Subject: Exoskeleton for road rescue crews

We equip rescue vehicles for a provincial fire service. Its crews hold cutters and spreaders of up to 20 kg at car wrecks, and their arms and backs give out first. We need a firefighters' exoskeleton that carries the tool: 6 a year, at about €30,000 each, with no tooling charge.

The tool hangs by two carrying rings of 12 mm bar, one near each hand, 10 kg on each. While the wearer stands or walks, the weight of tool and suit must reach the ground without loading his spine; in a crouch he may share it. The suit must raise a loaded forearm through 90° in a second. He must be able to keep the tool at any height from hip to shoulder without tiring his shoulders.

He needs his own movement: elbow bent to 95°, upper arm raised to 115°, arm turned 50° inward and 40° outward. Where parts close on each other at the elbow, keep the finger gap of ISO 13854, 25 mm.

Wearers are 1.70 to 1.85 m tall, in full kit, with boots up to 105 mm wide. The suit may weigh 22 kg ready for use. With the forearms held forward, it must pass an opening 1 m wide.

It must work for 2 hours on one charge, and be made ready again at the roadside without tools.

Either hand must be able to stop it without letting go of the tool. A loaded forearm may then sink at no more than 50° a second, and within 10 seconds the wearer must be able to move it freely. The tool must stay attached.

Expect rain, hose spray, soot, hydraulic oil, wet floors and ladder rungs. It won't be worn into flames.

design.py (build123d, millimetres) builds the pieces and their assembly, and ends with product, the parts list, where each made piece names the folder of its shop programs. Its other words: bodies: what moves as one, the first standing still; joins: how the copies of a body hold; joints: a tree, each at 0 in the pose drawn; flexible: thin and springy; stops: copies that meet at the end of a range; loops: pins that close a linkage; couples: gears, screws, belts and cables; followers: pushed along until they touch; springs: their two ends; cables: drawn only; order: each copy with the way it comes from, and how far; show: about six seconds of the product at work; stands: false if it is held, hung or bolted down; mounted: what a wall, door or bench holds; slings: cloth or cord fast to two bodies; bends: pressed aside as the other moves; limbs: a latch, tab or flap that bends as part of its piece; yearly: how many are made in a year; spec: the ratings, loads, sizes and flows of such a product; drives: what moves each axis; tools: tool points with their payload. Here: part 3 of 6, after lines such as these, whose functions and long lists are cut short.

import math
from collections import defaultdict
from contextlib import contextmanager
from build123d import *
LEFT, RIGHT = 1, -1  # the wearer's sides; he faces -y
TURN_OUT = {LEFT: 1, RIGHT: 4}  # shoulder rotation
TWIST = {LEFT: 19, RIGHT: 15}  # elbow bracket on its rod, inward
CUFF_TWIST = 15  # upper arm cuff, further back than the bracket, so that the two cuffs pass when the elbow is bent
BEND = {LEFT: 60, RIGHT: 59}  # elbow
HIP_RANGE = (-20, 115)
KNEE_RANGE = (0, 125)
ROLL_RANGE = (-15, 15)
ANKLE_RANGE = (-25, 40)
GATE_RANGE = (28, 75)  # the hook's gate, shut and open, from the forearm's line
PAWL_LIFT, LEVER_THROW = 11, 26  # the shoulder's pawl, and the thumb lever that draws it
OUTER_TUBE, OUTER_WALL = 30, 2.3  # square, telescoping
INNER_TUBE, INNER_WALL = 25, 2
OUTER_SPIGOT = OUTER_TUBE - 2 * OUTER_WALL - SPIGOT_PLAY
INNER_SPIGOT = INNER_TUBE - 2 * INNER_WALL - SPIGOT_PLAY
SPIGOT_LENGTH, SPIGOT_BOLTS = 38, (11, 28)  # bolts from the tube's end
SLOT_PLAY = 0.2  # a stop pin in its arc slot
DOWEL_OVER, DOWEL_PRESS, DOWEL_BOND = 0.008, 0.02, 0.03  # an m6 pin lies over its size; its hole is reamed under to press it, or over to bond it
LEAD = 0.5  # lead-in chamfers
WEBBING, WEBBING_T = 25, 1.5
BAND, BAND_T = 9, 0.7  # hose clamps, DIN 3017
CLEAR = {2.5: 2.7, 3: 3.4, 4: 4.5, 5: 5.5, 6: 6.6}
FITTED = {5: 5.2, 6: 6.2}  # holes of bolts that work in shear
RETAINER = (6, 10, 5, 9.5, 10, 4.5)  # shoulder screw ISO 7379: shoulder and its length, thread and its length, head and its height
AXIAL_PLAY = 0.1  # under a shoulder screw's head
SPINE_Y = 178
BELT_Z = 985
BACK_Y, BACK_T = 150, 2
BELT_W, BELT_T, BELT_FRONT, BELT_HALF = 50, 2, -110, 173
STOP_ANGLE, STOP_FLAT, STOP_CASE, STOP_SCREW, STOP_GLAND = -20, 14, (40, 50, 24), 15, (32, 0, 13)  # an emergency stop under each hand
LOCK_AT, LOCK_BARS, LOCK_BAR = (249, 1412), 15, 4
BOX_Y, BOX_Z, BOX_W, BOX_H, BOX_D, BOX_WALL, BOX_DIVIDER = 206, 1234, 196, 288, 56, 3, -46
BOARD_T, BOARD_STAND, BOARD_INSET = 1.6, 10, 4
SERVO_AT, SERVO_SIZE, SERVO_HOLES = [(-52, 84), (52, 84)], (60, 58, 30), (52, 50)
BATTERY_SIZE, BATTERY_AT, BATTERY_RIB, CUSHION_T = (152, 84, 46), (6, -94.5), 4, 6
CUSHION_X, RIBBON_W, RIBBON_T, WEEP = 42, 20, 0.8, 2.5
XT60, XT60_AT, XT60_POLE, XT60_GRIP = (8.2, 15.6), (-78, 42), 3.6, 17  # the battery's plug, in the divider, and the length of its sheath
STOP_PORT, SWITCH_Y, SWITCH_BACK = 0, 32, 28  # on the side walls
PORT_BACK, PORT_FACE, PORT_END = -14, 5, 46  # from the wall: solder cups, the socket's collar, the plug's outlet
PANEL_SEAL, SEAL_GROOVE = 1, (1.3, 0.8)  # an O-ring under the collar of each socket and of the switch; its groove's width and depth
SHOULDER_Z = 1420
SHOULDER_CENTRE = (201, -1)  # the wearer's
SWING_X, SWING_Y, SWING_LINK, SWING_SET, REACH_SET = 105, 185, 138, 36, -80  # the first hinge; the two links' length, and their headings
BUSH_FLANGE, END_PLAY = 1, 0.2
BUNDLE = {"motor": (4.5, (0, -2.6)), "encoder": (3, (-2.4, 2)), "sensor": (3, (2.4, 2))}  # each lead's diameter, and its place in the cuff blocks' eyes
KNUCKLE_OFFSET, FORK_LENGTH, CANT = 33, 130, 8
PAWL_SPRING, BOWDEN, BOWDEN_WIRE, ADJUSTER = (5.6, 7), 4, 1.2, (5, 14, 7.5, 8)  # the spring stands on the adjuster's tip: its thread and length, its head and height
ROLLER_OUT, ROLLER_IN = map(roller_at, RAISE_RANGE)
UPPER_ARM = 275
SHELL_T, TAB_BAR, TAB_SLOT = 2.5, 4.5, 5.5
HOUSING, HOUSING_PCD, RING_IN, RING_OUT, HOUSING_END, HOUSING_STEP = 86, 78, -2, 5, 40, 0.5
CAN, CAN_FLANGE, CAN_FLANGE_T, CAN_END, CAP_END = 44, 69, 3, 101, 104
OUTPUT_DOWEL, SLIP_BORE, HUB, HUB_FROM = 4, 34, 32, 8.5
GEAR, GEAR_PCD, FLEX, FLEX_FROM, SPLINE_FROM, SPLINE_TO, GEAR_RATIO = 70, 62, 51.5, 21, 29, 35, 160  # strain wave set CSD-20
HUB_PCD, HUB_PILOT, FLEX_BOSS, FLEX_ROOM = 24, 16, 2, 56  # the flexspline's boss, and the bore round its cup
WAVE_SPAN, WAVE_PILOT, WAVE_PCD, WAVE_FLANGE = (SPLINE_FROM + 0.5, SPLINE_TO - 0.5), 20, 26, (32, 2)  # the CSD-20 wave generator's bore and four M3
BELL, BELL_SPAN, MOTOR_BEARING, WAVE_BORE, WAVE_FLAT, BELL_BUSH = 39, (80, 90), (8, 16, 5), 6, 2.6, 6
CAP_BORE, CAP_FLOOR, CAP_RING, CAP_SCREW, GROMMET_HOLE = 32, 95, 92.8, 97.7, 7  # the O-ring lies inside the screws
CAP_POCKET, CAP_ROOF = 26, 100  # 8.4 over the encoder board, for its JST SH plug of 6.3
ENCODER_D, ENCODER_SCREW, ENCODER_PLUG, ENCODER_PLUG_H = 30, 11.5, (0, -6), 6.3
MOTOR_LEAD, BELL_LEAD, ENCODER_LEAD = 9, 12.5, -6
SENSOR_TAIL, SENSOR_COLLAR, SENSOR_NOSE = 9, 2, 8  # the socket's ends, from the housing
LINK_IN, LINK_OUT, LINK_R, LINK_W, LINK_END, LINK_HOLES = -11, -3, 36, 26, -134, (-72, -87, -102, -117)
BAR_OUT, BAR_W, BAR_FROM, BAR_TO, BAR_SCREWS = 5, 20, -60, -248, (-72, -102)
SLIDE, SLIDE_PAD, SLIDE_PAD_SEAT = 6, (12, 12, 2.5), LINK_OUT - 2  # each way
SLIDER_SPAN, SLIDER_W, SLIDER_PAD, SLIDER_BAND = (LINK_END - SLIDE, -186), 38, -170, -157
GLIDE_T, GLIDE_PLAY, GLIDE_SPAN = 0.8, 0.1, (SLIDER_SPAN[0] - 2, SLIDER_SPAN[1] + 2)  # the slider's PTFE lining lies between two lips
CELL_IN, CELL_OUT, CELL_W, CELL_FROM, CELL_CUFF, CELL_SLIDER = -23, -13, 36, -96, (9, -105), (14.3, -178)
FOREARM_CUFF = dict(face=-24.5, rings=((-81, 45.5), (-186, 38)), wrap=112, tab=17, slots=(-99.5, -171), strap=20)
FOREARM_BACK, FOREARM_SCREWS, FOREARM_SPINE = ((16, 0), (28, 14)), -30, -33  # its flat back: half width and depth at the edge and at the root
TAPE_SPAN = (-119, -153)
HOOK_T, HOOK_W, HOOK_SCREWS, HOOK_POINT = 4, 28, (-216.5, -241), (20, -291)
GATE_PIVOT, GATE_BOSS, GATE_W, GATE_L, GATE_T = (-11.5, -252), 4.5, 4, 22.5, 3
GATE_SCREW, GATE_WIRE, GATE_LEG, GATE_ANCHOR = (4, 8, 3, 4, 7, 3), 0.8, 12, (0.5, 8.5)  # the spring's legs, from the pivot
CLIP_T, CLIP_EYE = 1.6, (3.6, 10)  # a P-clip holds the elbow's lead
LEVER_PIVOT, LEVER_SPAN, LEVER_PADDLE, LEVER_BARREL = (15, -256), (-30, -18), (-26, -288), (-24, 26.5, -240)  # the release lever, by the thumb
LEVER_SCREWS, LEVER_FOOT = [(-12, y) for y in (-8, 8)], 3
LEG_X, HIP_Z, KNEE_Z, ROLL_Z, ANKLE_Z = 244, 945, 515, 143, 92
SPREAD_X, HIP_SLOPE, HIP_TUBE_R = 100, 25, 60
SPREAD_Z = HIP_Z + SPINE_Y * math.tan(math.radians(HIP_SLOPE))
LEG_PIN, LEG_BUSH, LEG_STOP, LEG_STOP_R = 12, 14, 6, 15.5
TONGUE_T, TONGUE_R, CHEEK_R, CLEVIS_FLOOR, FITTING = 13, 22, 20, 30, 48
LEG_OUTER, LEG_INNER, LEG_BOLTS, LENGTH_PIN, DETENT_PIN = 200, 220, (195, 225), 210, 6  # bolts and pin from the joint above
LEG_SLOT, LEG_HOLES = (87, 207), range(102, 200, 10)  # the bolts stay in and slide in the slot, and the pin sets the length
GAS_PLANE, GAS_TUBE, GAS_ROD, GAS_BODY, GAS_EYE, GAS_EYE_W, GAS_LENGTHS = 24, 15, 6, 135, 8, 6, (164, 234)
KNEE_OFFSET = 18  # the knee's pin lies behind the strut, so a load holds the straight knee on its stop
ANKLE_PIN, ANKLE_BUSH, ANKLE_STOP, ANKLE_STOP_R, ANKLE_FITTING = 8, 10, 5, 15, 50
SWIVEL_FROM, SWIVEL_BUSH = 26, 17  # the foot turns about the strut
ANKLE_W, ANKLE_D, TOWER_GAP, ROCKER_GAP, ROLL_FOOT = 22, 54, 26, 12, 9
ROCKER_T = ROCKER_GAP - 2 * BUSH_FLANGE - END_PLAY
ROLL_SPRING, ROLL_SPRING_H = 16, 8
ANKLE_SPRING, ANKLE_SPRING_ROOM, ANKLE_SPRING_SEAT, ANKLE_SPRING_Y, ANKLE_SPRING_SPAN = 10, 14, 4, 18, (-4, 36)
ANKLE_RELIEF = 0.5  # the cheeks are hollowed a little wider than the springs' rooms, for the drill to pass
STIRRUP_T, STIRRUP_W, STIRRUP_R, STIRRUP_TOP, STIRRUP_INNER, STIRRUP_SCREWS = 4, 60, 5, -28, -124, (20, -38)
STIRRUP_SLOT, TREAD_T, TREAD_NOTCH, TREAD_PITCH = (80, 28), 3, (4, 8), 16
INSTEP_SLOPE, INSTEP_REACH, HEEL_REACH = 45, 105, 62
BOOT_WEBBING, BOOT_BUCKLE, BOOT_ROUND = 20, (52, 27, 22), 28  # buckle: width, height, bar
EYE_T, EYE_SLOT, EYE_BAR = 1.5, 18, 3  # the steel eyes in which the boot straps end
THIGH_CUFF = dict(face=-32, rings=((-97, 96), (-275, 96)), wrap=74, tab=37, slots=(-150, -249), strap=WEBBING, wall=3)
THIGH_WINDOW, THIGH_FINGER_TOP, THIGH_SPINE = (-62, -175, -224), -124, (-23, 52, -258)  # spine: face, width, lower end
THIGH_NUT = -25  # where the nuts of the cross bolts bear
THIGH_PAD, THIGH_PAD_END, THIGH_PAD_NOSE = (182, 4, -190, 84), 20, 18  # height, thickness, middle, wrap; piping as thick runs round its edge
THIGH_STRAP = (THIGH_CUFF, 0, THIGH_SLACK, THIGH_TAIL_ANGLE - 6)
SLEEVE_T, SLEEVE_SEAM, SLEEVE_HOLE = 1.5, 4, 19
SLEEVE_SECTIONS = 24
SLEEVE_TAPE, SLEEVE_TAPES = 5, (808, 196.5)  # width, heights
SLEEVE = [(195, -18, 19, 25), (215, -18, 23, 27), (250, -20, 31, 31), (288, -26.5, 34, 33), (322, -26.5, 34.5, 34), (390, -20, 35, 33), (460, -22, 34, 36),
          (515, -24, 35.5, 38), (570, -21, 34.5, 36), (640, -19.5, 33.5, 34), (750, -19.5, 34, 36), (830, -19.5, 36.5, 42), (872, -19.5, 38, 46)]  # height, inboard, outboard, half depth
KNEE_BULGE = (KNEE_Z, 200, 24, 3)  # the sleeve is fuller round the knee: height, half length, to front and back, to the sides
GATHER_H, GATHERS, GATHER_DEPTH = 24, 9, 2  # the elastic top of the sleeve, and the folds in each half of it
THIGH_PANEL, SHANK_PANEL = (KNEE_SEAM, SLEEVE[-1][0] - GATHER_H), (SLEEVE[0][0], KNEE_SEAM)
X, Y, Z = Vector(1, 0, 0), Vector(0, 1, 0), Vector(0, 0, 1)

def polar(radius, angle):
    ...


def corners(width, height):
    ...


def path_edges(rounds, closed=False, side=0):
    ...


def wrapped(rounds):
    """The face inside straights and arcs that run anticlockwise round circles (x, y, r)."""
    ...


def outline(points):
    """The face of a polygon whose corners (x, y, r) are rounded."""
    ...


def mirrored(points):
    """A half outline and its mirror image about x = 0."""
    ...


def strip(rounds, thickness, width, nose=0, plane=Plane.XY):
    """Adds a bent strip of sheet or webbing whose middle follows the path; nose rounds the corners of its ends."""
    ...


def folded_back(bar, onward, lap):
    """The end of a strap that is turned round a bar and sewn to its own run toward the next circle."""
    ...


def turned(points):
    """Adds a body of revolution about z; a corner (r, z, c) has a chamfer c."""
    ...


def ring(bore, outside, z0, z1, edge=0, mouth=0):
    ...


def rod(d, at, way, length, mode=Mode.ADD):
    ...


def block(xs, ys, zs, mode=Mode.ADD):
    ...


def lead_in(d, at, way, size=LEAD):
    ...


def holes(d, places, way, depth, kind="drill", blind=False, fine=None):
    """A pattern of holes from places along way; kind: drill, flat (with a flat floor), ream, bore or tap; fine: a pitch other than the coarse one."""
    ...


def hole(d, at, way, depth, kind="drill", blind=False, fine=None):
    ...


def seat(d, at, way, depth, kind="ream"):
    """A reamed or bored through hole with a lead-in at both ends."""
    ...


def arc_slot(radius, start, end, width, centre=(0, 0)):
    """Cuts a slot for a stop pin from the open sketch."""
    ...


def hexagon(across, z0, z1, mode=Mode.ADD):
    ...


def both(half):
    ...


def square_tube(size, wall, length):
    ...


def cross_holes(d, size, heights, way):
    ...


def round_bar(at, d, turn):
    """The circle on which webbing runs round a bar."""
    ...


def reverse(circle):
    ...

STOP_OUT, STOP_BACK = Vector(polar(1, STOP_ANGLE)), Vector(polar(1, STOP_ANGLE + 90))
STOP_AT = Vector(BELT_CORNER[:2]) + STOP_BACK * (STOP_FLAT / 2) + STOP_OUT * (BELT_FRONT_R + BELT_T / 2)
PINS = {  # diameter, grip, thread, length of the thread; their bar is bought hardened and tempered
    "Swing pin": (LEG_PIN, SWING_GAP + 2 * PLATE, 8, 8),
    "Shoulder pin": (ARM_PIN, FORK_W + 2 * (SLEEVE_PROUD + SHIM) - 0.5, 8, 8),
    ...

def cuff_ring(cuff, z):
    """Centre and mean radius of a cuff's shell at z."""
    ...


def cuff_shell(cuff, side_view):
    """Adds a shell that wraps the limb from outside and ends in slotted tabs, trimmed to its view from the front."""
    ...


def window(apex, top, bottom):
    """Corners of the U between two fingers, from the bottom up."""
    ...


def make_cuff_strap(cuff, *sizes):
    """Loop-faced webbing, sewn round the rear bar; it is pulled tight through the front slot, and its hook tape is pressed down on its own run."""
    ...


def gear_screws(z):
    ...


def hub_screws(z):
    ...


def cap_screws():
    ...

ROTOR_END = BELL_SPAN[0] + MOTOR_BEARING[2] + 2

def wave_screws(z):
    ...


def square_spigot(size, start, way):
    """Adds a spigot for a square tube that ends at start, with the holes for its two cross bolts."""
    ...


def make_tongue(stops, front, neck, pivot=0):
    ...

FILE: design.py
def make_hip_tongue():
    return make_tongue([HIP_SLOPE + a for a in HIP_RANGE], (-OUTER_SPIGOT / 2 - 8, -23, -8), -23)


def make_knee_tongue():
    return make_tongue([90 - a for a in KNEE_RANGE], (10 - OUTER_SPIGOT / 2, -32, 10), -31, KNEE_OFFSET)


def make_leg_outer_tube():
    with BuildPart() as tube:
        square_tube(OUTER_TUBE, OUTER_WALL, LEG_OUTER)
        cross_holes(FITTED[5], OUTER_TUBE, [LEG_OUTER - z for z in SPIGOT_BOLTS], Y)
        cross_holes(FITTED[6], OUTER_TUBE, [LEG_OUTER + FITTING - z for z in LEG_BOLTS], X)
        cross_holes(FITTED[6], OUTER_TUBE, [LEG_OUTER + FITTING - LENGTH_PIN], Y)
    return tube.part


def make_leg_inner_tube():
    with BuildPart() as tube:
        square_tube(INNER_TUBE, INNER_WALL, LEG_INNER)
        cross_holes(FITTED[5], INNER_TUBE, SPIGOT_BOLTS, Y)
        cross_holes(FITTED[6], INNER_TUBE, LEG_HOLES, Y)
        with BuildSketch(Plane.YZ):
            with Locations((0, sum(LEG_SLOT) / 2)):
                SlotCenterToCenter(LEG_SLOT[1] - LEG_SLOT[0], CLEAR[6], rotation=90)
        extrude(amount=INNER_TUBE, both=True, mode=Mode.SUBTRACT)
    return tube.part


STUD_COLLAR = GAS_PLANE - GAS_EYE_W / 2 - OUTER_TUBE / 2 - 0.1
STUD_LENGTH = STUD_COLLAR + GAS_EYE_W + END_PLAY


def make_spring_stud():
    journal = GAS_EYE / 2 - 0.03
    with BuildPart() as stud:
        turned([(3.05, 0), (6, 0, 0.3), (6, STUD_COLLAR, 0.3), (journal, STUD_COLLAR), (journal, STUD_LENGTH, 0.2), (3.05, STUD_LENGTH)])
    return stud.part


def make_thigh_cuff():
    (top, _), (bottom, _) = THIGH_CUFF["rings"]
    face, width, end = THIGH_SPINE
    with BuildPart() as cuff:
        cuff_shell(THIGH_CUFF, [(0, top - 1), (0, bottom + 1), (-250, bottom + 1), *window(*THIGH_WINDOW), (-250, THIGH_FINGER_TOP), (-50, THIGH_FINGER_TOP, 18), (-44, top - 1, 3)])
        with BuildSketch(Plane.YZ.offset(face)):
            with Locations((0, (top + end) / 2)):
                RectangleRounded(width, top - end, 6)
        extrude(amount=THIGH_CUFF["face"] - THIGH_CUFF["wall"] - face + 0.2)
        with BuildSketch(Plane.YZ.offset(face)):  # pockets that leave four ribs
            with Locations(*((y, (top + end) / 2) for y in both(17.5))):
                RectangleRounded(11, top - end - 10, 3)
            with Locations((0, top - 5)):
                RectangleRounded(18, 80, 3, align=(Align.CENTER, Align.MAX))
        extrude(amount=THIGH_CUFF["face"] - face + 0.5, mode=Mode.SUBTRACT)
        for z in LEG_BOLTS:
            rod(SLEEVE_HOLE - 1, (face, 0, -z), X, -face - OUTER_TUBE / 2)
            hole(CLEAR[6], (-OUTER_TUBE / 2, 0, -z), -X, -OUTER_TUBE / 2 - THIGH_NUT)
        with BuildSketch(Plane.YZ.offset(THIGH_NUT)):
            with Locations(*((0, -z) for z in LEG_BOLTS)):
                RegularPolygon(LOCKNUTS[6][0] / 2 + 0.15, 6, major_radius=False)
        extrude(amount=-15, mode=Mode.SUBTRACT)
    return cuff.part

def thigh_pad_run(beyond=0):
    _, thickness, _, wrap = THIGH_PAD
    x, r = cuff_ring(THIGH_CUFF, 0)
    r -= (THIGH_CUFF["wall"] + thickness) / 2
    end = Vector(x, 0) + Vector(polar(r, wrap)) + Vector(polar(THIGH_PAD_END + beyond, wrap + 90))
    return [(end.X, -end.Y, 0), (x, 0, r), (end.X, end.Y, 0)]


def make_thigh_pad():
    with BuildPart() as pad:
        strip(thigh_pad_run(), THIGH_PAD[1], THIGH_PAD[0], nose=THIGH_PAD_NOSE)
    return pad.part


def make_pad_piping():
    height, thickness = THIGH_PAD[:2]
    beyond = thickness / 2 - 0.3
    first, arc, last = path_edges(thigh_pad_run(beyond))
    top, edges = Z * (height / 2 + beyond), [Pos(Z * way * (height / 2 + beyond)) * arc for way in (1, -1)]
    for root, tip in ((first @ 1, first @ 0), (last @ 0, last @ 1)):
        end = Wire.make_polygon([root + top, tip + top, tip - top, root - top], close=False)
        edges += end.fillet_2d(THIGH_PAD_NOSE + beyond, end.vertices().sort_by_distance(tip)[:2]).edges()
    edge = Wire(edges)
    with BuildPart() as cord:
        with BuildSketch(Plane(edge @ 0, z_dir=edge % 0)):
            Circle(thickness / 2)
        sweep(path=edge)
    return cord.part


def make_thigh_strap():
    return make_cuff_strap(*THIGH_STRAP)


def sleeve_section(z, side, inset):
    """Half of the sleeve's outline at height z, with the folds of loose cloth; side: 1 outboard, -1 inboard."""
    low, high = next((pair for pair in zip(SLEEVE, SLEEVE[1:]) if z <= pair[1][0]), SLEEVE[-2:])
    f = min(max((z - low[0]) / (high[0] - low[0]), 0), 1)
    inboard, outboard, depth = (a + (b - a) * f * f * (3 - 2 * f) for a, b in zip(low[1:], high[1:]))
    fold = lambda phase: 1 + math.sin(z / 11 + phase + 1.5 * math.sin(z / 47))
    full = math.cos(math.pi / 2 * min(abs(z - KNEE_BULGE[0]) / KNEE_BULGE[1], 1)) ** 2
    reach = (outboard - SLEEVE_SEAM + 0.8 * fold(0) if side > 0 else SLEEVE_SEAM - inboard + fold(2)) + full * KNEE_BULGE[3] - inset
    points, square = [], 0.9 if side > 0 else 0.6  # squarer outboard, where the gas springs swing
    for way, half in ((-1, depth + 1.5 * fold(1) - inset), (1, depth + 1.5 * fold(4) - inset)):
        points += [(x, way * (y + full * KNEE_BULGE[2])) for x, y in ((0, half), (square * reach, 0.98 * half), (reach, (square + 0.08) * half), (reach, 0.4 * square * half))][::-way]
    return Edge.make_bezier(*((SLEEVE_SEAM + side * x * (1.03 if x == reach else 1), y, z) for x, y in points))


def sleeve_heights(span):
    """Heights of the loft's sections, which run on past both ends of the panel."""
    low, high = span
    return [low + (high - low) * k / SLEEVE_SECTIONS for k in range(-3, SLEEVE_SECTIONS + 4)]


def make_sleeve_panel(side, span, bosses=()):
    sections = []
    for z in sleeve_heights(span):
        outer, inner = sleeve_section(z, side, 0), sleeve_section(z, side, SLEEVE_T)
        sections.append(Wire([outer, Edge.make_line(outer @ 1, inner @ 1), inner.reversed(), Edge.make_line(inner @ 0, outer @ 0)]))
    with BuildPart() as half:
        add(Solid.make_loft(sections))
        block(both(100), both(100), span, Mode.INTERSECT)
        for z in bosses:
            hole(SLEEVE_HOLE, (-30, 0, HIP_Z - z), X, 20)
    return half.part


def make_outer_thigh_sleeve():
    return make_sleeve_panel(1, THIGH_PANEL)


def make_inner_thigh_sleeve():
    return make_sleeve_panel(-1, THIGH_PANEL, LEG_BOLTS)


def make_outer_shank_sleeve():
    return make_sleeve_panel(1, SHANK_PANEL)


def make_inner_shank_sleeve():
    return make_sleeve_panel(-1, SHANK_PANEL)


# ---- Ankle and foot
ROLL_RISE = ROLL_Z - ANKLE_Z
ROLL_FLOOR = ROLL_FOOT * (math.cos(math.radians(ROLL_RANGE[1])) + math.sin(math.radians(ROLL_RANGE[1])))
ROLL_DEPTH = TOWER_GAP - 2 * BUSH_FLANGE - END_PLAY


SWIVEL_WEB = ANKLE_FITTING + 3  # the floor of the spigot's hollow
JOURNAL_END = SWIVEL_WEB + AXIAL_PLAY - RETAINER[1]


def make_ankle_swivel():
    foot = SWIVEL_FROM + BUSH_FLANGE
    with BuildPart() as socket:
        with BuildSketch(Plane.XZ):
            add(outline(mirrored([(10, foot), (10, ANKLE_FITTING - 12, 8), (INNER_TUBE / 2, ANKLE_FITTING - 5, 3), (INNER_TUBE / 2, ANKLE_FITTING)])))
        extrude(amount=ROLL_DEPTH / 2, both=True)
        square_spigot(INNER_SPIGOT, ANKLE_FITTING, 1)
        hole(LEG_BUSH, Z * foot, Z, SWIVEL_BUSH, "bore", blind=True)
        lead_in(LEG_BUSH, Z * foot, Z)
        hole(FITTED[6], Z * (foot + SWIVEL_BUSH), Z, SWIVEL_WEB - foot - SWIVEL_BUSH)
    return socket.part


def make_ankle_tongue():
    with BuildPart() as tongue:
        block(both(ROLL_FOOT), both(ROLL_DEPTH / 2), (-ROLL_FOOT, SWIVEL_FROM))
        rod(LEG_PIN - 0.04, Z * SWIVEL_FROM, Z, JOURNAL_END - SWIVEL_FROM)
        chamfer(tongue.faces().sort_by(Axis.Z)[-1].edges(), LEAD)
        hole(RETAINER[2], Z * JOURNAL_END, -Z, RETAINER[3] + 1.5, "tap", blind=True)
        seat(ANKLE_BUSH, Y * (ROLL_DEPTH / 2), -Y, ROLL_DEPTH)
    return tongue.part


def make_ankle_block():
    half, top, roof, spring_seat = ANKLE_D / 2, ROLL_RISE + ANKLE_W / 2, 12, ANKLE_SPRING_SPAN[1] - ANKLE_SPRING_SEAT
    with BuildPart() as ankle:
        with BuildSketch(Plane.YZ):
            add(wrapped([(0, 0, 22), (half - 10, 14, 10), (half, top, 0), (-half, top, 0), (10 - half, 14, 10)]))
        extrude(amount=ANKLE_W / 2, both=True)
        with BuildSketch(Plane.XZ):
            add(outline(mirrored([(ANKLE_W / 2, -30), (ANKLE_W / 2, top, 9)])))
        extrude(amount=ANKLE_D, both=True, mode=Mode.INTERSECT)
        block(both(ANKLE_W), both(TOWER_GAP / 2), (ROLL_RISE - ROLL_FLOOR, top), Mode.SUBTRACT)
        block(both(ROCKER_GAP / 2), both(ANKLE_D), (-30, roof), Mode.SUBTRACT)
        for y in both(ANKLE_SPRING_Y):
            rod(ANKLE_SPRING_ROOM + ANKLE_RELIEF, (0, y, roof), -Z, ANKLE_D, Mode.SUBTRACT)
        seat(ANKLE_PIN, X * (ANKLE_W / 2), -X, ANKLE_W)
        seat(ANKLE_PIN, (0, half, ROLL_RISE), -Y, ANKLE_D)
        hole(ANKLE_STOP - DOWEL_PRESS, (ANKLE_W / 2, 0, -ANKLE_STOP_R), -X, ANKLE_W, "ream")
        hole(ROLL_SPRING, Z * (ROLL_RISE - ROLL_FLOOR), -Z, ROLL_FOOT + ROLL_SPRING_H - ROLL_FLOOR, "flat", blind=True)
        holes(ANKLE_SPRING_ROOM, [(0, y, roof) for y in both(ANKLE_SPRING_Y)], Z, spring_seat - roof, "flat", blind=True)  # room for the springs to bulge
        holes(ANKLE_SPRING, [(0, y, spring_seat) for y in both(ANKLE_SPRING_Y)], Z, ANKLE_SPRING_SEAT, "flat", blind=True)
    return ankle.part


def make_ankle_rocker():
    shoulder, (screw_y, screw_z) = ANKLE_SPRING_SPAN[0], STIRRUP_SCREWS
    right = [(screw_y, screw_z, 8), (ANKLE_SPRING_Y - 1, shoulder - 5, 5), (13.6, shoulder + 3, -3)]
    with BuildPart() as rocker:
        with BuildSketch(Plane.YZ):
            add(wrapped([*right, (0, 0, 10), *((-y, z, r) for y, z, r in reversed(right))]))
            arc_slot(ANKLE_STOP_R, *(-90 - a for a in ANKLE_RANGE), ANKLE_STOP + SLOT_PLAY)
        extrude(amount=ROCKER_T / 2, both=True)
        seat(ANKLE_BUSH, X * (ROCKER_T / 2), -X, ROCKER_T)
        holes(5, [(ROCKER_T / 2, y, screw_z) for y in both(screw_y)], -X, ROCKER_T, "tap")
    return rocker.part


STIRRUP_OUTER = -(ROCKER_T + STIRRUP_T) / 2


def make_stirrup():
    r, sole = STIRRUP_R + STIRRUP_T / 2, TREAD_T + STIRRUP_T / 2 - ANKLE_Z
    with BuildPart() as stirrup:
        strip([(STIRRUP_INNER, STIRRUP_TOP, 0), (STIRRUP_INNER + r, sole + r, r), (STIRRUP_OUTER - r, sole + r, r), (STIRRUP_OUTER, STIRRUP_TOP, 0)], STIRRUP_T, STIRRUP_W, nose=9, plane=Plane.XZ)
        with BuildSketch(Plane.XY.offset(sole)):
            with Locations(((STIRRUP_INNER + STIRRUP_OUTER) / 2, 0)):
                SlotOverall(*STIRRUP_SLOT)
        extrude(amount=STIRRUP_T, both=True, mode=Mode.SUBTRACT)
        holes(CLEAR[5], [(0, y, STIRRUP_SCREWS[1]) for y in both(STIRRUP_SCREWS[0])], -X, 140)
    return stirrup.part


def make_stirrup_tread():  # oil-resistant rubber, notched to grip a wet floor or a rung
    with BuildPart() as tread:
        with BuildSketch():
            RectangleRounded(STIRRUP_OUTER - STIRRUP_INNER - 2 * STIRRUP_R - STIRRUP_T, STIRRUP_W, 3)
            SlotOverall(*STIRRUP_SLOT, mode=Mode.SUBTRACT)
            with GridLocations(TREAD_PITCH, STIRRUP_W, 5, 2):
                RectangleRounded(TREAD_NOTCH[0], 2 * TREAD_NOTCH[1], 1.5, mode=Mode.SUBTRACT)
        extrude(amount=TREAD_T)
    return tread.part


BOOT_EYES = (STIRRUP_INNER - (STIRRUP_T + EYE_T) / 2, (ROCKER_T + EYE_T) / 2)


def make_boot_strap(reach):
    """One half, from its eye to the buckle, through which its free end is pulled tight."""
    eye = round_bar(((BOOT_EYES[1] - BOOT_EYES[0]) / 2, EYE_SLOT + 2 + EYE_BAR / 2), math.hypot(EYE_BAR, EYE_T), -1)
    bar = round_bar((BOOT_BUCKLE[2], reach), LOCK_BAR, -1)
    corner = (eye[0] + eye[2] - BOOT_ROUND, reach + bar[2] - BOOT_ROUND, BOOT_ROUND)
    with BuildPart() as strap:
        strip([folded_back(eye, corner, 16), eye, corner, bar, folded_back(reverse(bar), reverse(corner), 28)], WEBBING_T, BOOT_WEBBING)
    return strap.part


def make_heel_strap():
    return make_boot_strap(HEEL_REACH)


def make_instep_strap():
    return make_boot_strap(INSTEP_REACH)


# ---- Bought parts
CAP_HEADS = {4: (7, 4, 3), 5: (8.5, 5, 4), 6: (10, 6, 5)}  # ISO 4762: head, height, key
BUTTON_HEADS = {2.5: (4.7, 1.4, 1.5), 3: (5.7, 1.65, 2), 4: (7.6, 2.2, 2.5), 5: (9.5, 2.75, 3), 6: (10.5, 3.3, 4)}  # ISO 7380
LOCKNUTS = {5: (8, 4.7, 6.2), 6: (10, 5.2, 7), 8: (13, 6.8, 9.2)}  # ISO 7040: flats, hexagon, overall
THIN_LOCKNUTS = {6: (10, 3.2, 4.3), 8: (13, 4, 5.3)}  # all-metal, with a prevailing torque
THIN_NUTS = {12: (18, 6), 16: (24, 8)}  # ISO 4035
WASHERS = {5: (5.3, 10, 1), 6: (6.4, 12, 1.6), 8: (8.4, 16, 1.6)}  # ISO 7089
WIDE_WASHER, BELT_WASHER = (6.6, 22, 2), (4.3, 12, 1)  # ISO 7094, ISO 7093


def make_cap_screw(d, length):
    head, height, key = CAP_HEADS[d]
    with BuildPart() as screw:
        turned([(0, -length), (d / 2, -length, d / 9), (d / 2, 0), (head / 2, 0), (head / 2, height, d / 11), (0, height)])
        hexagon(key, 0.45 * height, height, Mode.SUBTRACT)
    return screw.part


def make_button_screw(d, length):
    head, height, key = BUTTON_HEADS[d]
    with BuildPart() as screw:
        turned([(0, -length), (d / 2, -length, d / 9), (d / 2, 0), (head / 2, 0), (head / 2, 0.15 * height), (0.45 * head, 0.4 * height), (0.63 * key, height), (0, height)])
        hexagon(key, 0.35 * height, height, Mode.SUBTRACT)
    return screw.part


def make_set_screw():
    with BuildPart() as screw:
        ring(0, 8, -20, 0, 0.6)
        hexagon(4, -7.8, 0, Mode.SUBTRACT)
    return screw.part


def make_shoulder_screw(d, length, thread, run, head, height):
    with BuildPart() as screw:
        turned([(0, -length - run), (thread / 2, -length - run, thread / 9), (thread / 2, -length), (d / 2 - 0.01, -length), (d / 2 - 0.01, 0), (head / 2, 0), (head / 2, height, 0.4), (0, height)])
        hexagon(d / 2, 0.4 * height, height, Mode.SUBTRACT)
    return screw.part


def make_detent_pin(length, ball):
    """Its pull ring is folded flat; ball: where the sprung ball stands out of the shank."""
    r = DETENT_PIN / 2 - 0.03
    with BuildPart() as pin:
        turned([(0, -length), (r, -length, 0.8), (r, 0), (4.5, 0), (4.5, 5.5, 0.8), (0, 5.5)])
        with Locations((9, 0, 3.2)):
            Torus(9, 0.7)
        with Locations((r - 0.7, 0, -ball)):
            Sphere(1.3)
    return pin.part


def make_gate_spring(hand):
    mean, ends = GATE_SCREW[0] / 2 + GATE_WIRE, (GATE_T + 0.7, GATE_SCREW[1] - 0.6)
    tips = Vector(polar(GATE_LEG, GATE_RANGE[0] - 90)), Vector(GATE_ANCHOR)
    with BuildPart() as spring:
        ring(2 * mean - GATE_WIRE - 0.1, 2 * mean + GATE_WIRE + 0.1, ends[0] - GATE_WIRE / 2 - 0.05, ends[1] + GATE_WIRE / 2 + 0.05)
        for (y, z, _), height in zip(tips, ends):
            leg = Plane((0, 0, height), x_dir=(y, hand * z, 0), z_dir=Vector(y, hand * z).cross(Z))
            reach = math.hypot(y, z)
            path = Wire(path_edges([(mean, 0, 0), (reach - 0.5, -0.5, -0.5), (reach, -height - 2, 0)]))
            add(Solid.sweep(leg * Face(Wire.make_circle(GATE_WIRE / 2, Plane.YZ.offset(mean))), leg * path))
    return spring.part


def make_thumb_screw():
    with BuildPart() as screw:
        turned([(0, -10), (2, -10, 0.4), (2, 0), (4, 0), (4, 6), (8, 6, 0.4), (8, 9.5, 0.4), (0, 9.5)])
    return screw.part


def make_nut(d, flats, height, overall=0):
    with BuildPart() as nut:
        hexagon(flats, 0, height)
        if overall:
            turned([(0, height), (0.47 * flats, height), (0.4 * flats, overall), (0, overall)])
        rod(d, -Z, Z, 20, Mode.SUBTRACT)
    return nut.part


def make_ring(bore, outside, z0, z1, edge=0, mouth=0):
    with BuildPart() as part:
        ring(bore, outside, z0, z1, edge, mouth)
    return part.part


def make_dowel(d, length):
    return make_ring(0, d + DOWEL_OVER, 0, length, d / 10)


def make_outer_race(bore, outside, width):
    """The outer ring with its balls and seals, which lie back from the faces."""
    lip, r = outside / 2 - 1.4, outside / 2
    with BuildPart() as race:
        turned([(bore / 2, 0.3), (lip, 0.3), (lip, 0), (r, 0, 0.3), (r, width), (lip, width), (lip, width - 0.3), (bore / 2, width - 0.3)])
    return race.part


def make_bush(bore, outside, flange, length):
    with BuildPart() as bush:
        turned([(bore / 2, BUSH_FLANGE - length), (outside / 2, BUSH_FLANGE - length, 0.3), (outside / 2, 0), (flange / 2, 0), (flange / 2, BUSH_FLANGE), (bore / 2, BUSH_FLANGE, 0.3)])
    return bush.part


def make_hose_clamp(width, depth, r):
    """The band lies on a rounded section; the worm sits on its -y side, with its head toward +x."""
    y = -depth / 2 - BAND_T
    with BuildPart() as clamp:
        with BuildSketch():
            for grow, mode in ((BAND_T, Mode.ADD), (0, Mode.SUBTRACT)):
                if 2 * r < width:
                    RectangleRounded(width + 2 * grow, depth + 2 * grow, r + grow, mode=mode)
                else:
                    Circle(r + grow, mode=mode)
        extrude(amount=BAND / 2, both=True)
        block(both(7), (y - 4, y + 0.3), both(5.5))
        rod(10, (-7, y - 4.8, 0), X, 16)
        rod(5.5, (-9, y - 4.8, 0), X, 24)
        with BuildSketch(Plane((15, y - 4.8, 0), x_dir=Y, z_dir=X)):
            RegularPolygon(3.5, 6, major_radius=False)
        extrude(amount=7)
        block((20.5, 23), (y - 10, y), both(0.6), Mode.SUBTRACT)
    return clamp.part


def make_flexspline():
    r, wall, end, boss = FLEX / 2, 0.7, SPLINE_TO - 0.5, FLEX_FROM + FLEX_BOSS
    with BuildPart() as cup:
        turned([(HUB_PILOT / 2, FLEX_FROM), (r, FLEX_FROM), (r, end), (r - wall, end), (r - wall, FLEX_FROM + wall), (HUB / 2, FLEX_FROM + wall), (HUB / 2, boss), (HUB_PILOT / 2, boss)])
        holes(CLEAR[4], hub_screws(FLEX_FROM), Z, FLEX_BOSS)
    return cup.part


def make_circular_spline():
    with BuildPart() as spline:
        ring(FLEX + 0.4, GEAR - 0.03, SPLINE_FROM, SPLINE_TO, 0.3)
        holes(CLEAR[3], gear_screws(SPLINE_TO), -Z, SPLINE_TO - SPLINE_FROM)
    return spline.part


def make_o_ring(bore, cord):
    with BuildPart() as seal:
        Torus((bore + cord) / 2, cord / 2)
    return seal.part


def seal_groove(thread):
    with BuildSketch() as groove:
        Circle(thread / 2 + SEAL_GROOVE[0])
        Circle(thread / 2, mode=Mode.SUBTRACT)
    extrude(groove.sketch, amount=SEAL_GROOVE[1], mode=Mode.SUBTRACT)


def make_grommet(bore):
    """Its wall is squeezed by 15% between the lead and the hole."""
    r, end = bore / 2 + (GROMMET_HOLE - bore) / 2 / 0.85, CAP_ROOF - CAP_END
    with BuildPart() as grommet:
        turned([(bore / 2, end), (r, end, LEAD), (r, 0), (5, 0), (4, 2), (bore / 2, 2)])
    return grommet.part


PLUG_WAY = Vector(0, math.sin(math.radians(55)), math.cos(math.radians(55)))
PLUG_ELBOW = Z * (SENSOR_NOSE + 4.5)
PLUG_END = PLUG_ELBOW + PLUG_WAY * 22


def make_sensor_socket():
    with BuildPart() as socket:
        ring(0, 8, -SENSOR_TAIL, SENSOR_NOSE, 0.4)
        hexagon(10, 0, SENSOR_COLLAR)
    return socket.part


def make_sensor_plug():
    """Its coupling nut turns, and its body stays as the key sets it."""
    with BuildPart() as plug:
        turned([(4, SENSOR_COLLAR), (5, SENSOR_COLLAR, 0.4), (5, SENSOR_NOSE + 9, 1), (0, SENSOR_NOSE + 9), (0, SENSOR_NOSE + 0.5), (4, SENSOR_NOSE + 0.5)])
        rod(7, PLUG_ELBOW, PLUG_WAY, 22)
    return plug.part


def make_lead_clip():
    height, along = CLIP_EYE
    with BuildPart() as clip:
        with BuildSketch():
            with Locations((along / 2 - 2.5, 0)):
                RectangleRounded(along + 5, 10, 2)
            Circle(CLEAR[5] / 2, mode=Mode.SUBTRACT)
        extrude(amount=CLIP_T)
        rod(2 * height - 0.2, (along, -5, height), Y, 10)
        rod(BUNDLE["sensor"][0], (along, -5, height), Y, 10, Mode.SUBTRACT)
    return clip.part


def make_cable_tie():
    with BuildPart() as tie:
        ring(10, 12, *both(1.25))
        block((5.4, 9.4), both(2.2), both(2.2))
        block((9.4, 22), both(0.5), both(1.25))
    return tie.part


def make_slider_lining():
    with BuildPart() as lining:
        for grow, mode in ((GLIDE_PLAY + GLIDE_T, Mode.ADD), (GLIDE_PLAY, Mode.SUBTRACT)):
            block((LINK_OUT - grow, BAR_OUT + grow), both(BAR_W / 2 + grow), GLIDE_SPAN, mode)
        block((SLIDE_PAD_SEAT, LINK_OUT), both(SLIDE_PAD[0] / 2 + 0.2), (0, SLIDER_SPAN[0] - SLIDE_PAD[1] - 1), Mode.SUBTRACT)
    return lining.part


def make_load_cell():
    with BuildPart() as cell:
        block((CELL_IN, CELL_OUT), both(CELL_W / 2), (CELL_FROM, SLIDER_SPAN[1]))
        with BuildSketch(Plane.YZ):
            with Locations((0, -128), (0, -155)):
                Circle(14)
            with Locations((0, -141)):
                Rectangle(14, 30)
            with Locations((0, -114)):  # the overload stop: a tongue that meets this notch after 0.3
                Rectangle(6.6, 8)
        extrude(amount=CELL_IN, mode=Mode.SUBTRACT)
        block((CELL_IN, CELL_OUT), both(3), (-111, SLIDER_PAD))
        holes(4, [(CELL_OUT, y, z) for y, z in cell_holes()], -X, CELL_OUT - CELL_IN)
    return cell.part


def cell_holes():
    return [(side * y, z) for y, z in (CELL_CUFF, CELL_SLIDER) for side in (-1, 1)]


def make_tape():
    def section(z, grow):
        (x, r), edge = cuff_ring(FOREARM_CUFF, z), FOREARM_BACK[0][0]
        return Pos(0, 0, z) * wrapped([(x, 0, r + SHELL_T / 2 + grow - 0.08), *((FOREARM_CUFF["face"] + 0.02, y, grow) for y in both(edge))]).outer_wire()

    with BuildPart() as tape:
        for grow, mode in ((0.7, Mode.ADD), (0.1, Mode.SUBTRACT)):
            add(Solid.make_loft([section(z, grow) for z in TAPE_SPAN], ruled=True), mode=mode)
    return tape.part


def make_sleeve_top():
    def folds(inset):
        points = []
        for side in (1, -1):
            half = sleeve_section(THIGH_PANEL[1], side, inset)
            along = [k / GATHERS / 2 for k in range(2 * GATHERS + 1)][::side][:-1]
            points += [half @ f + (half % f).cross(Z) * (side * GATHER_DEPTH * (k % 2)) for k, f in enumerate(along)]
        return Wire([Edge.make_three_point_arc(*(points + points[:1])[k:k + 3]) for k in range(0, len(points), 2)])

    with BuildPart() as top:
        extrude(Face(folds(0), [folds(SLEEVE_T)]), amount=GATHER_H, dir=Z)
    return top.part


def make_sleeve_tape(size, z):
    """Tied round the tube; its end is sewn into the sleeve's seam."""
    with BuildPart() as tape:
        with BuildSketch():
            RectangleRounded(size + 2, size + 2, 2)
            with Locations((SLEEVE_SEAM, 0)):
                Rectangle(1, (sleeve_section(z, 1, SLEEVE_T) @ 1).Y + 0.1, align=(Align.CENTER, Align.MIN))
            RectangleRounded(size, size, 1, mode=Mode.SUBTRACT)
        extrude(amount=SLEEVE_TAPE / 2, both=True)
    return tape.part


def make_case(width, height, depth, r=2):
    with BuildPart() as case:
        with BuildSketch():
            RectangleRounded(width, height, r)
        extrude(amount=depth)
    return case.part


def make_thumb_button():
    with BuildPart() as button:
        add(make_case(22, 11, 5, 4))
        rod(7, (3, 0, 5), Z, 1.5)
    return button.part


def make_cable_adjuster():
    d, length, head, height = ADJUSTER
    with BuildPart() as adjuster:
        turned([(1, -length), (d / 2, -length, LEAD), (d / 2, 0), (head / 2, 0), (head / 2, height, LEAD), (BOWDEN / 2 + 0.1, height), (BOWDEN / 2 + 0.1, 2), (1, 2)])
    return adjuster.part


def make_lever_body(hand):
    (x0, x1), (y, z), foot = LEVER_SPAN, LEVER_PIVOT, BAR_TO - LEVER_FOOT
    with BuildPart() as body:
        block((x0, LEVER_SCREWS[0][0] + 5), both(13), (BAR_TO, foot))
        with BuildSketch(Plane.YZ.offset(x0)):
            add(outline([(y - 12, BAR_TO), (y - 12, z - 10, 9), (y + 16, z - 10, 9), (y + 16, BAR_TO)]))
        extrude(amount=x1 - x0)
        rod(7, LEVER_BARREL, -Z, LEVER_BARREL[2] - BAR_TO)  # the cable's adjuster
        hole(6.06, (x0, y, z), X, 8, "flat", blind=True)
        holes(CLEAR[3], [(*at, BAR_TO) for at in LEVER_SCREWS], -Z, LEVER_FOOT)
        if hand == RIGHT:
            mirror(about=Plane.YZ, mode=Mode.REPLACE)
    return body.part


def make_release_lever(hand):
    face = LEVER_SPAN[0] - AXIAL_PLAY
    with BuildPart() as lever:
        with BuildSketch(Plane.YZ.offset(face)):
            add(wrapped([(*LEVER_PIVOT, 6), (*LEVER_PADDLE, 3.5)]))
        extrude(amount=-3)
        rod(9, (face, *LEVER_PADDLE), -X, 14)
        rod(6, (face, *LEVER_PIVOT), X, 7.5)
        if hand == RIGHT:
            mirror(about=Plane.YZ, mode=Mode.REPLACE)
    return lever.part


def make_servo_drive():
    width, height, depth = SERVO_SIZE
    with BuildPart() as drive:
        add(make_case(width, height, BOARD_T))
        block(both(width / 2 - 9), both(height / 2 - 9), (BOARD_T, depth - 14))
        for y in both(height / 2 - 5):  # its rows of keyed sockets
            block(both(width / 2 - 9), (y - 5, y + 5), (BOARD_T, 14))
        holes(3.2, [(x, y, 0) for x, y in corners(*SERVO_HOLES)], Z, BOARD_T)
    return drive.part


def make_panel_socket():
    with BuildPart() as socket:
        turned([(0, PORT_BACK), (4.5, PORT_BACK), (4.5, -10), (6, -10, LEAD), (6, PORT_FACE + 8, LEAD), (0, PORT_FACE + 8)])
        hexagon(16, 0, PORT_FACE)
        seal_groove(12)
    return socket.part


def make_cable_plug():
    with BuildPart() as plug:
        turned([(6, PORT_FACE), (7.5, PORT_FACE, LEAD), (7.5, PORT_FACE + 12, LEAD), (6, PORT_FACE + 12), (6, PORT_END - 12), (3.5, PORT_END), (0, PORT_END), (0, PORT_FACE + 8.5), (6, PORT_FACE + 8.5)])
    return plug.part


def make_battery_socket():
    """Its shroud takes the plug's nose, which lies between z = 0 and 7."""
    with BuildPart() as socket:
        add(Pos(0, 0, -9) * make_case(*XT60, 16, 0.8))
        block(both(3), both(6.5), (0, 7), Mode.SUBTRACT)
    return socket.part


def make_battery_plug():
    with BuildPart() as plug:
        add(Pos(0, 0, 7) * make_case(*XT60, XT60_GRIP, 0.8))
        for y, z in ((y, z) for y in both(XT60[1] / 2) for z in (11, 14, 17, 20)):
            rod(1.5, (-XT60[0], y, z), X, 2 * XT60[0], Mode.SUBTRACT)
        block(both(3), both(6.5), (0.2, 7))
    return plug.part


def make_stop_case():
    with BuildPart() as case:
        add(make_case(*STOP_CASE, 6))
        chamfer(case.faces().sort_by(Axis.Z)[-1].edges(), 1.5)
        rod(11, STOP_GLAND, -X, STOP_GLAND[0] - STOP_CASE[0] / 2)
        holes(4, [(0, y, 0) for y in both(STOP_SCREW)], Z, 7, blind=True)
    return case.part


def make_stop_button():
    with BuildPart() as button:
        turned([(0, 0), (12, 0), (12, 6), (8, 7), (8, 12), (14.5, 13), (14.5, 18), (9, 21), (0, 21.5)])
    return button.part


def make_power_switch():
    with BuildPart() as switch:
        turned([(0, -SWITCH_BACK), (7, -SWITCH_BACK), (7, -14), (8, -14), (8, 0), (10, 0), (10, 2, 0.6), (6, 2), (6, 4, LEAD), (0, 4)])
        seal_groove(16)
    return switch.part


def make_pull_ribbon():
    """Stuck to two sides of the battery, with a loop over it for a finger."""
    side, depth, r = BATTERY_SIZE[1] / 2 + RIBBON_T / 2, BATTERY_SIZE[2], 3
    with BuildPart() as ribbon:
        strip([(side, 4, 0), (side - r, depth + 1, r), (r - side, depth + 1, r), (-side, 4, 0)], RIBBON_T, RIBBON_W, plane=Plane.YZ)
    return ribbon.part


def make_ladder_lock():
    half = WEBBING / 2 + 0.7
    with BuildPart() as lock:
        for z in (half, -half - 3):
            with BuildSketch(Plane.XY.offset(z)):
                add(outline([(-2.5, 4, 2), (-2.5, -LOCK_BARS - 4, 2), (4.5, -29), (7.5, -29), (7.5, -18, 3), (3, 4, 2)]))
            extrude(amount=3)
        for y in (0, -LOCK_BARS):
            rod(LOCK_BAR, (0, y, -half), Z, 2 * half)
        with BuildSketch(Plane.YZ.offset(4.5)):
            add(outline([(-23, -half - 1), (-23, half + 1), (-41, half + 1, 12), (-41, -half - 1, 12)]))
        extrude(amount=3)
    return lock.part


def make_buckle(width, height, bar, webbing, thickness, adjuster=()):
    """adjuster: the two bars at its -x end, of which the outer one pinches the free end on the loaded run."""
    bars = [(bar, 0), (-adjuster[0], 0), (-adjuster[1], -BELT_T - 0.1)] if adjuster else [(bar, 0), (-bar, 0)]
    with BuildPart() as buckle:
        with BuildSketch(Plane.XZ):
            RectangleRounded(width, height, height / 12)
            Rectangle(width + 2, webbing + 1.5, mode=Mode.SUBTRACT)
            with Locations(((bar + bars[1][0]) / 2, 0)):
                Rectangle(bar - bars[1][0] - 16, webbing + 2)
            with Locations(*((0, z) for z in both(0.62 * height))):
                Ellipse(width / 6, 0.22 * height, mode=Mode.SUBTRACT)
        extrude(amount=thickness / 2, both=True)
        for x, y in bars:
            rod(LOCK_BAR, (x, y, -webbing / 2 - 1), Z, webbing + 2)
        block((bar / 2, bar / 2 + 2), (-thickness / 2, 1.5 - thickness / 2), both(height), Mode.SUBTRACT)  # where the tongue enters the socket
    return buckle.part


def make_strap_eye():
    half = BOOT_WEBBING / 2 + 0.5
    with BuildPart() as eye:
        with BuildSketch(Plane.YZ):
            add(wrapped([(0, 0, 6), (EYE_SLOT - 2, -half, 3), (EYE_SLOT + EYE_BAR - 1, -half, 3), (EYE_SLOT + EYE_BAR - 1, half, 3), (EYE_SLOT - 2, half, 3)]))
            Circle(CLEAR[5] / 2, mode=Mode.SUBTRACT)
            with Locations((EYE_SLOT, 0)):
                RectangleRounded(4, 2 * half, 0.4, mode=Mode.SUBTRACT)
        extrude(amount=EYE_T / 2, both=True)
    return eye.part


def gas_eye():
    rod(14, X * (-GAS_EYE_W / 2), X, GAS_EYE_W)
    rod(GAS_EYE, X * -GAS_TUBE, X, 2 * GAS_TUBE, Mode.SUBTRACT)


def make_gas_tube():
    with BuildPart() as tube:
        turned([(0, 5), (2.9, 5), (2.9, 11), (GAS_TUBE / 2, 11, 2), (GAS_TUBE / 2, GAS_BODY, 1), (GAS_ROD / 2 + 0.03, GAS_BODY), (GAS_ROD / 2 + 0.03, 20), (0, 20)])
        gas_eye()
    return tube.part


def make_gas_rod():
    with BuildPart() as piston_rod:
        ring(0, GAS_ROD - 0.02, -140, -5)
        gas_eye()
    return piston_rod.part


# ---- Where the copies stand, what joins them, and the order in which they go in
PLACES, BODIES, JOINS, ORDER, SCREWS = defaultdict(list), defaultdict(list), [], [], {}
JOINTS, STOPS, LOOPS, COUPLES, FOLLOWERS, SPRINGS, BENDS, SLINGS, LIMBS, DRIVES, TOOLS, CABLES = ([] for _ in range(12))
BENCHES = [ORDER]
SIDES = {LEFT: "left", RIGHT: "right"}


class Link:
    """Coordinates on a body. Limbs are laid out as left ones (x outward, y back, z up) and mirrored for the right side."""

    def __init__(self, body="trunk", side=LEFT, place=Location()):
        self.body, self.side, self.place = body, side, place

    def then(self, step, body=None):
        return Link(f"{SIDES[self.side]} {body}" if body else self.body, self.side, self.place * step)

    def point(self, at=(0, 0, 0)):
        x, y, z = (self.place * Pos(Vector(at))).position
        return Vector(self.side * x, y, z)

    def way(self, direction):
        return (self.point(direction) - self.point()).normalized()

    def axis(self, direction):
        return self.way(direction) * self.side

    def on(self, at, direction=None):
        return [self.body, listed(self.point(at))] + ([listed(self.way(direction))] if direction else [])

    def locate(self, at, z, x, flip):
        """On the right side a piece is turned so that its own axis flip is reversed."""
        x = x or Plane((0, 0, 0), z_dir=z).x_dir
        sign = lambda name: -1 if self.side == RIGHT and flip == name else 1
        return Plane(self.point(at), x_dir=self.way(x) * sign("x"), z_dir=self.way(z) * sign("z")).location


def listed(vector):
    return [round(v, 5) for v in vector]


def step(names, link=None, come=None, travel=60, **words):
    BENCHES[-1].append({"put": names, **({"from": listed(link.way(come)), "travel": travel} if come else {}), **words})


def stand(piece, link, at=(0, 0, 0), z=Z, x=None, flip="y"):
    PLACES[piece].append(link.locate(at, z, x, flip))
    BODIES[link.body].append(name := f"{piece}-{len(PLACES[piece])}")
    return name


def put(piece, link, at=(0, 0, 0), z=Z, x=None, flip="y", come=None, travel=60, join=None, **words):
    name = stand(piece, link, at, z, x, flip)
    step([name], link, come, travel, **words)
    if join:
        JOINS.append([name, *join])
    return name


def set_in(piece, link, places, z, travel=25, join=None, come=None):
    """Like copies that go in side by side, against their own z."""
    names = [stand(piece, link, at, z) for at in places]
    step(names, link, come or z, travel)
    JOINS.extend([name, *join] for name in names if join)
    return names

def screws(head, d, length, link, places, z):
    """Those that have no lock nut are set with a medium thread locker."""
    SCREWS[piece := f"{head} screw M{d}x{length}"] = head, d, length
    return set_in(piece, link, places, z, length + 4)


@contextmanager
def bench(name):
    """What is put inside is built aside first."""
    BENCHES.append([])
    yield ["@" + name]
    ORDER.append({"group": name, "steps": BENCHES.pop()})


def joint(name, on, moves, axis, limits=None, pose=0, at=(0, 0, 0), kind="hinge", stop=None, **words):
    name = f"{SIDES[moves.side]} {name}"
    way = moves.axis(axis) if kind == "hinge" else moves.way(axis)
    JOINTS.append({"name": name, "type": kind, "on": on.body, "moves": moves.body, "at": listed(moves.point(at)), "axis": listed(way), **words})
    if limits:
        JOINTS[-1]["range"] = [round(end - pose, 2) for end in limits]
    if stop:
        STOPS.extend({"joint": name, "at": end, "between": list(pair)} for end, pair in zip(JOINTS[-1]["range"], stop if isinstance(stop, list) else [stop] * 2))
    return name


def ball_bearing(kind, outer, inner, at, z, housing):
    names = [stand(f"{kind} outer ring", outer, at, z), stand(f"{kind} inner ring", inner, at, z)]
    JOINS.append([names[0], housing, "press"])
    return names


def bushes(piece, link, axis, half, housing):
    for way in (axis, -axis):
        put(piece, link, way * half, way, come=way, travel=20, join=(housing, "press"))


def pivot_pin(piece, link, axis, half, nut):
    """A pin through a stack of twice half, with its washer and nut."""
    thread = PINS[piece][2]
    put(piece, link, axis * half, axis, come=axis, travel=2 * half + 18)
    put(f"Washer M{thread}", link, axis * -half, -axis, come=-axis, travel=16)
    put(f"{nut} M{thread}", link, axis * -(half + WASHERS[thread][2]), -axis, come=-axis, travel=16)


def dowel(d, length, link, at, axis, housing, how="press"):
    return put(f"Dowel {d}x{length}", link, Vector(at) - axis * (length / 2), axis, come=axis, travel=length + 5, join=(housing, how))


def bolts(head, d, length, link, places, z, grip):
    names = screws(head, d, length, link, places, z)
    set_in(f"Locknut M{d}", link, [Vector(at) - z * grip for at in places], -z, 14)
    return names


TRUNK = Link()
BACK = TRUNK.then(Plane((0, BACK_Y + BACK_T, 0), x_dir=X, z_dir=-Y).location)
BOX = TRUNK.then(Plane((0, BOX_Y, BOX_Z), x_dir=-X, z_dir=Y).location)
STOP_LINKS = {side: Link(side=side).then(Plane(STOP_AT + Z * BELT_Z, x_dir=STOP_BACK, z_dir=STOP_OUT).location) for side in SIDES}


class Arm:
    def __init__(self, side):
        self.side, self.name = side, SIDES[side]
        self.root = Link(side=side).then(Pos(SWING_X, SWING_Y, SHOULDER_Z))
        self.swing = self.root.then(Rot(0, 0, SWING_SET), "swing link")
        self.swing_end = self.swing.then(Pos(SWING_LINK, 0, 0))
        self.reach = self.swing_end.then(Rot(0, 0, REACH_SET - SWING_SET), "reach link")
        self.reach_end = self.reach.then(Pos(SWING_LINK, 0, 0))
        self.knuckle = self.reach_end.then(Rot(0, 0, TURN_OUT[side] - REACH_SET), "knuckle")
        self.barrel = self.knuckle.then(Pos(KNUCKLE_OFFSET, -FORK_LENGTH, 0))
        self.fork = self.barrel.then(Rot(0, -CANT, 0), "shoulder")
        self.plunger = self.fork.then(Pos(0, ROLLER_OUT, 0), "plunger")
        self.upper = self.fork.then(Location(), "upper arm")
        self.pawl = self.fork.then(Location(), "pawl")
        self.cuff = self.upper.then(Rot(0, 0, -TWIST[side] - CUFF_TWIST))
        self.elbow = self.upper.then(Pos(0, 0, -UPPER_ARM) * Rot(0, 0, -TWIST[side]))
        along = Plane((0, 0, 0), x_dir=Y, z_dir=X).location
        self.drive = self.elbow.then(along)
        self.rotor = self.drive.then(Location(), "rotor")
        self.forearm = self.elbow.then(Rot(-BEND[side], 0, 0), "forearm")
        self.output = self.forearm.then(along)
        self.slider = self.forearm.then(Location(), "forearm cuff")
        self.lever = self.forearm.then(Location(), "release lever")
        self.gate_pivot = self.forearm.then(Pos(BAR_OUT + HOOK_T, *GATE_PIVOT))
        self.gate = self.gate_pivot.then(Rot(GATE_RANGE[0], 0, 0), "hook gate")


def unlocked(side, **angles):
    """A pose of one arm, for which its pawl is drawn first."""
    return {f"{SIDES[side]} release lever": LEVER_THROW, **{f"{SIDES[side]} {name.replace('_', ' ')}": angle for name, angle in angles.items()}}


def turned_out(side, angle):
    """The three upright hinges, as they stand when the wearer turns his arm out by angle about his own shoulder."""
    root, centre = Vector(SWING_X, SWING_Y), Vector(SHOULDER_CENTRE)
    knuckle = root + Vector(polar(SWING_LINK, SWING_SET)) + Vector(polar(SWING_LINK, REACH_SET))
    span = centre + (knuckle - centre).rotate(Axis.Z, angle) - root
    heading, spread = math.degrees(math.atan2(span.Y, span.X)), math.degrees(math.acos(span.length / 2 / SWING_LINK))
    swing, reach = heading + spread - SWING_SET, heading - spread - REACH_SET
    return {f"{SIDES[side]} shoulder {name}": round(turn, 1) for name, turn in (("swing", swing), ("fold", reach - swing), ("rotation", angle - reach))}


class Leg:
    def __init__(self, side):
        self.side, self.name = side, SIDES[side]
        self.root = Link(side=side).then(Pos(SPREAD_X, SPINE_Y, SPREAD_Z))
        self.hip = self.root.then(Location(), "hip link")
        base = Link(side=side).then(Pos(LEG_X, 0, 0))
        self.clevis = base.then(Pos(0, 0, HIP_Z) * Rot(HIP_SLOPE - 90, 0, 0), "hip link")
        self.sleeve, self.low_sleeve = base.then(Location(), "thigh"), base.then(Location(), "shank")
        self.thigh = base.then(Pos(0, 0, HIP_Z), "thigh")
        self.knee = base.then(Pos(0, 0, KNEE_Z), "thigh")
        self.shank = base.then(Pos(0, 0, KNEE_Z), "shank")
        self.roll = base.then(Pos(0, 0, ROLL_Z), "shank")
        self.swivel = base.then(Pos(0, 0, ROLL_Z), "swivel")
        self.ankle = base.then(Pos(0, 0, ANKLE_Z), "ankle")
        self.foot = base.then(Pos(0, 0, ANKLE_Z), "foot")


ARMS, LEGS = [Arm(side) for side in SIDES], [Leg(side) for side in SIDES]


def build_motor(arm):
    drive, rotor = arm.drive, arm.rotor
    with bench(f"{arm.name} rotor") as rotor_set:
        shaft = put("Rotor shaft", rotor, x=X)
        arm.magnets = put("Motor rotor", rotor, come=Z, join=(shaft, "glue"))
        put("Encoder magnet", rotor, Z * (ROTOR_END - 2), come=Z, travel=10, join=(shaft, "glue"))  # magnetised across its diameter
    with bench(f"{arm.name} motor cap") as cap_set:
        cap = put("Motor cap", drive, x=X, flip="x")
        put("O-ring", drive, Z * CAP_RING, come=-Z, travel=15)
        put("Motor grommet", drive, (0, MOTOR_LEAD, CAP_END), come=Z, travel=12, join=(cap, "press"))
        put("Encoder grommet", drive, (0, ENCODER_LEAD, CAP_END), come=Z, travel=12, join=(cap, "press"))
    with bench(f"{arm.name} end bell") as bell_set:
        bell = put("Motor end bell", drive, x=X, flip="x")
        rear = ball_bearing("Motor bearing", drive, rotor, Z * BELL_SPAN[0], Z, bell)
        step(rear, drive, -Z, 12)
        put("Lead bush", drive, Y * BELL_LEAD, come=Z, travel=15, join=(bell, "glue"))
    with bench(f"{arm.name} wave generator") as wave_set:
        hub = put("Wave hub", rotor, x=X)
        arm.wave = put("Wave generator", rotor, x=X, come=Z, travel=10)
        screws("Button", 3, 6, rotor, wave_screws(WAVE_SPAN[0] - WAVE_FLANGE[1]), -Z)
    with bench(f"{arm.name} motor") as motor:
        plate = put("Gear end plate", drive, x=X, flip="x")
        front = ball_bearing("Motor bearing", drive, rotor, Z * HOUSING_END, Z, plate)
        step(front, drive, Z, 12)
        can = put("Motor can", drive, x=X, flip="x", come=Z, travel=15)
        arm.stator = put("Motor stator", drive, come=Z, join=(can, "glue"))
        step(rotor_set, drive, Z, 85)
        step(bell_set, drive, Z, 30)
        JOINS.append([bell, can, "glue"])
        put("Encoder board", drive, Z * BELL_SPAN[1], x=X, flip="x", come=Z, travel=20)
        screws("Button", 2.5, 8, drive, [(x, 0, BELL_SPAN[1] + BOARD_T) for x in both(ENCODER_SCREW)], Z)
        step(cap_set, drive, Z, 20)
        for way in cap_screws():
            screws("Button", 3, 6, drive, [way * (CAN / 2) + Z * CAP_SCREW], way)
        step(wave_set, rotor, -Z, 15)
        JOINS.append([hub, shaft, "glue"])  # the shaft's flat carries the torque
    JOINS.extend([pair[1], shaft, "press"] for pair in (front, rear))
    return motor
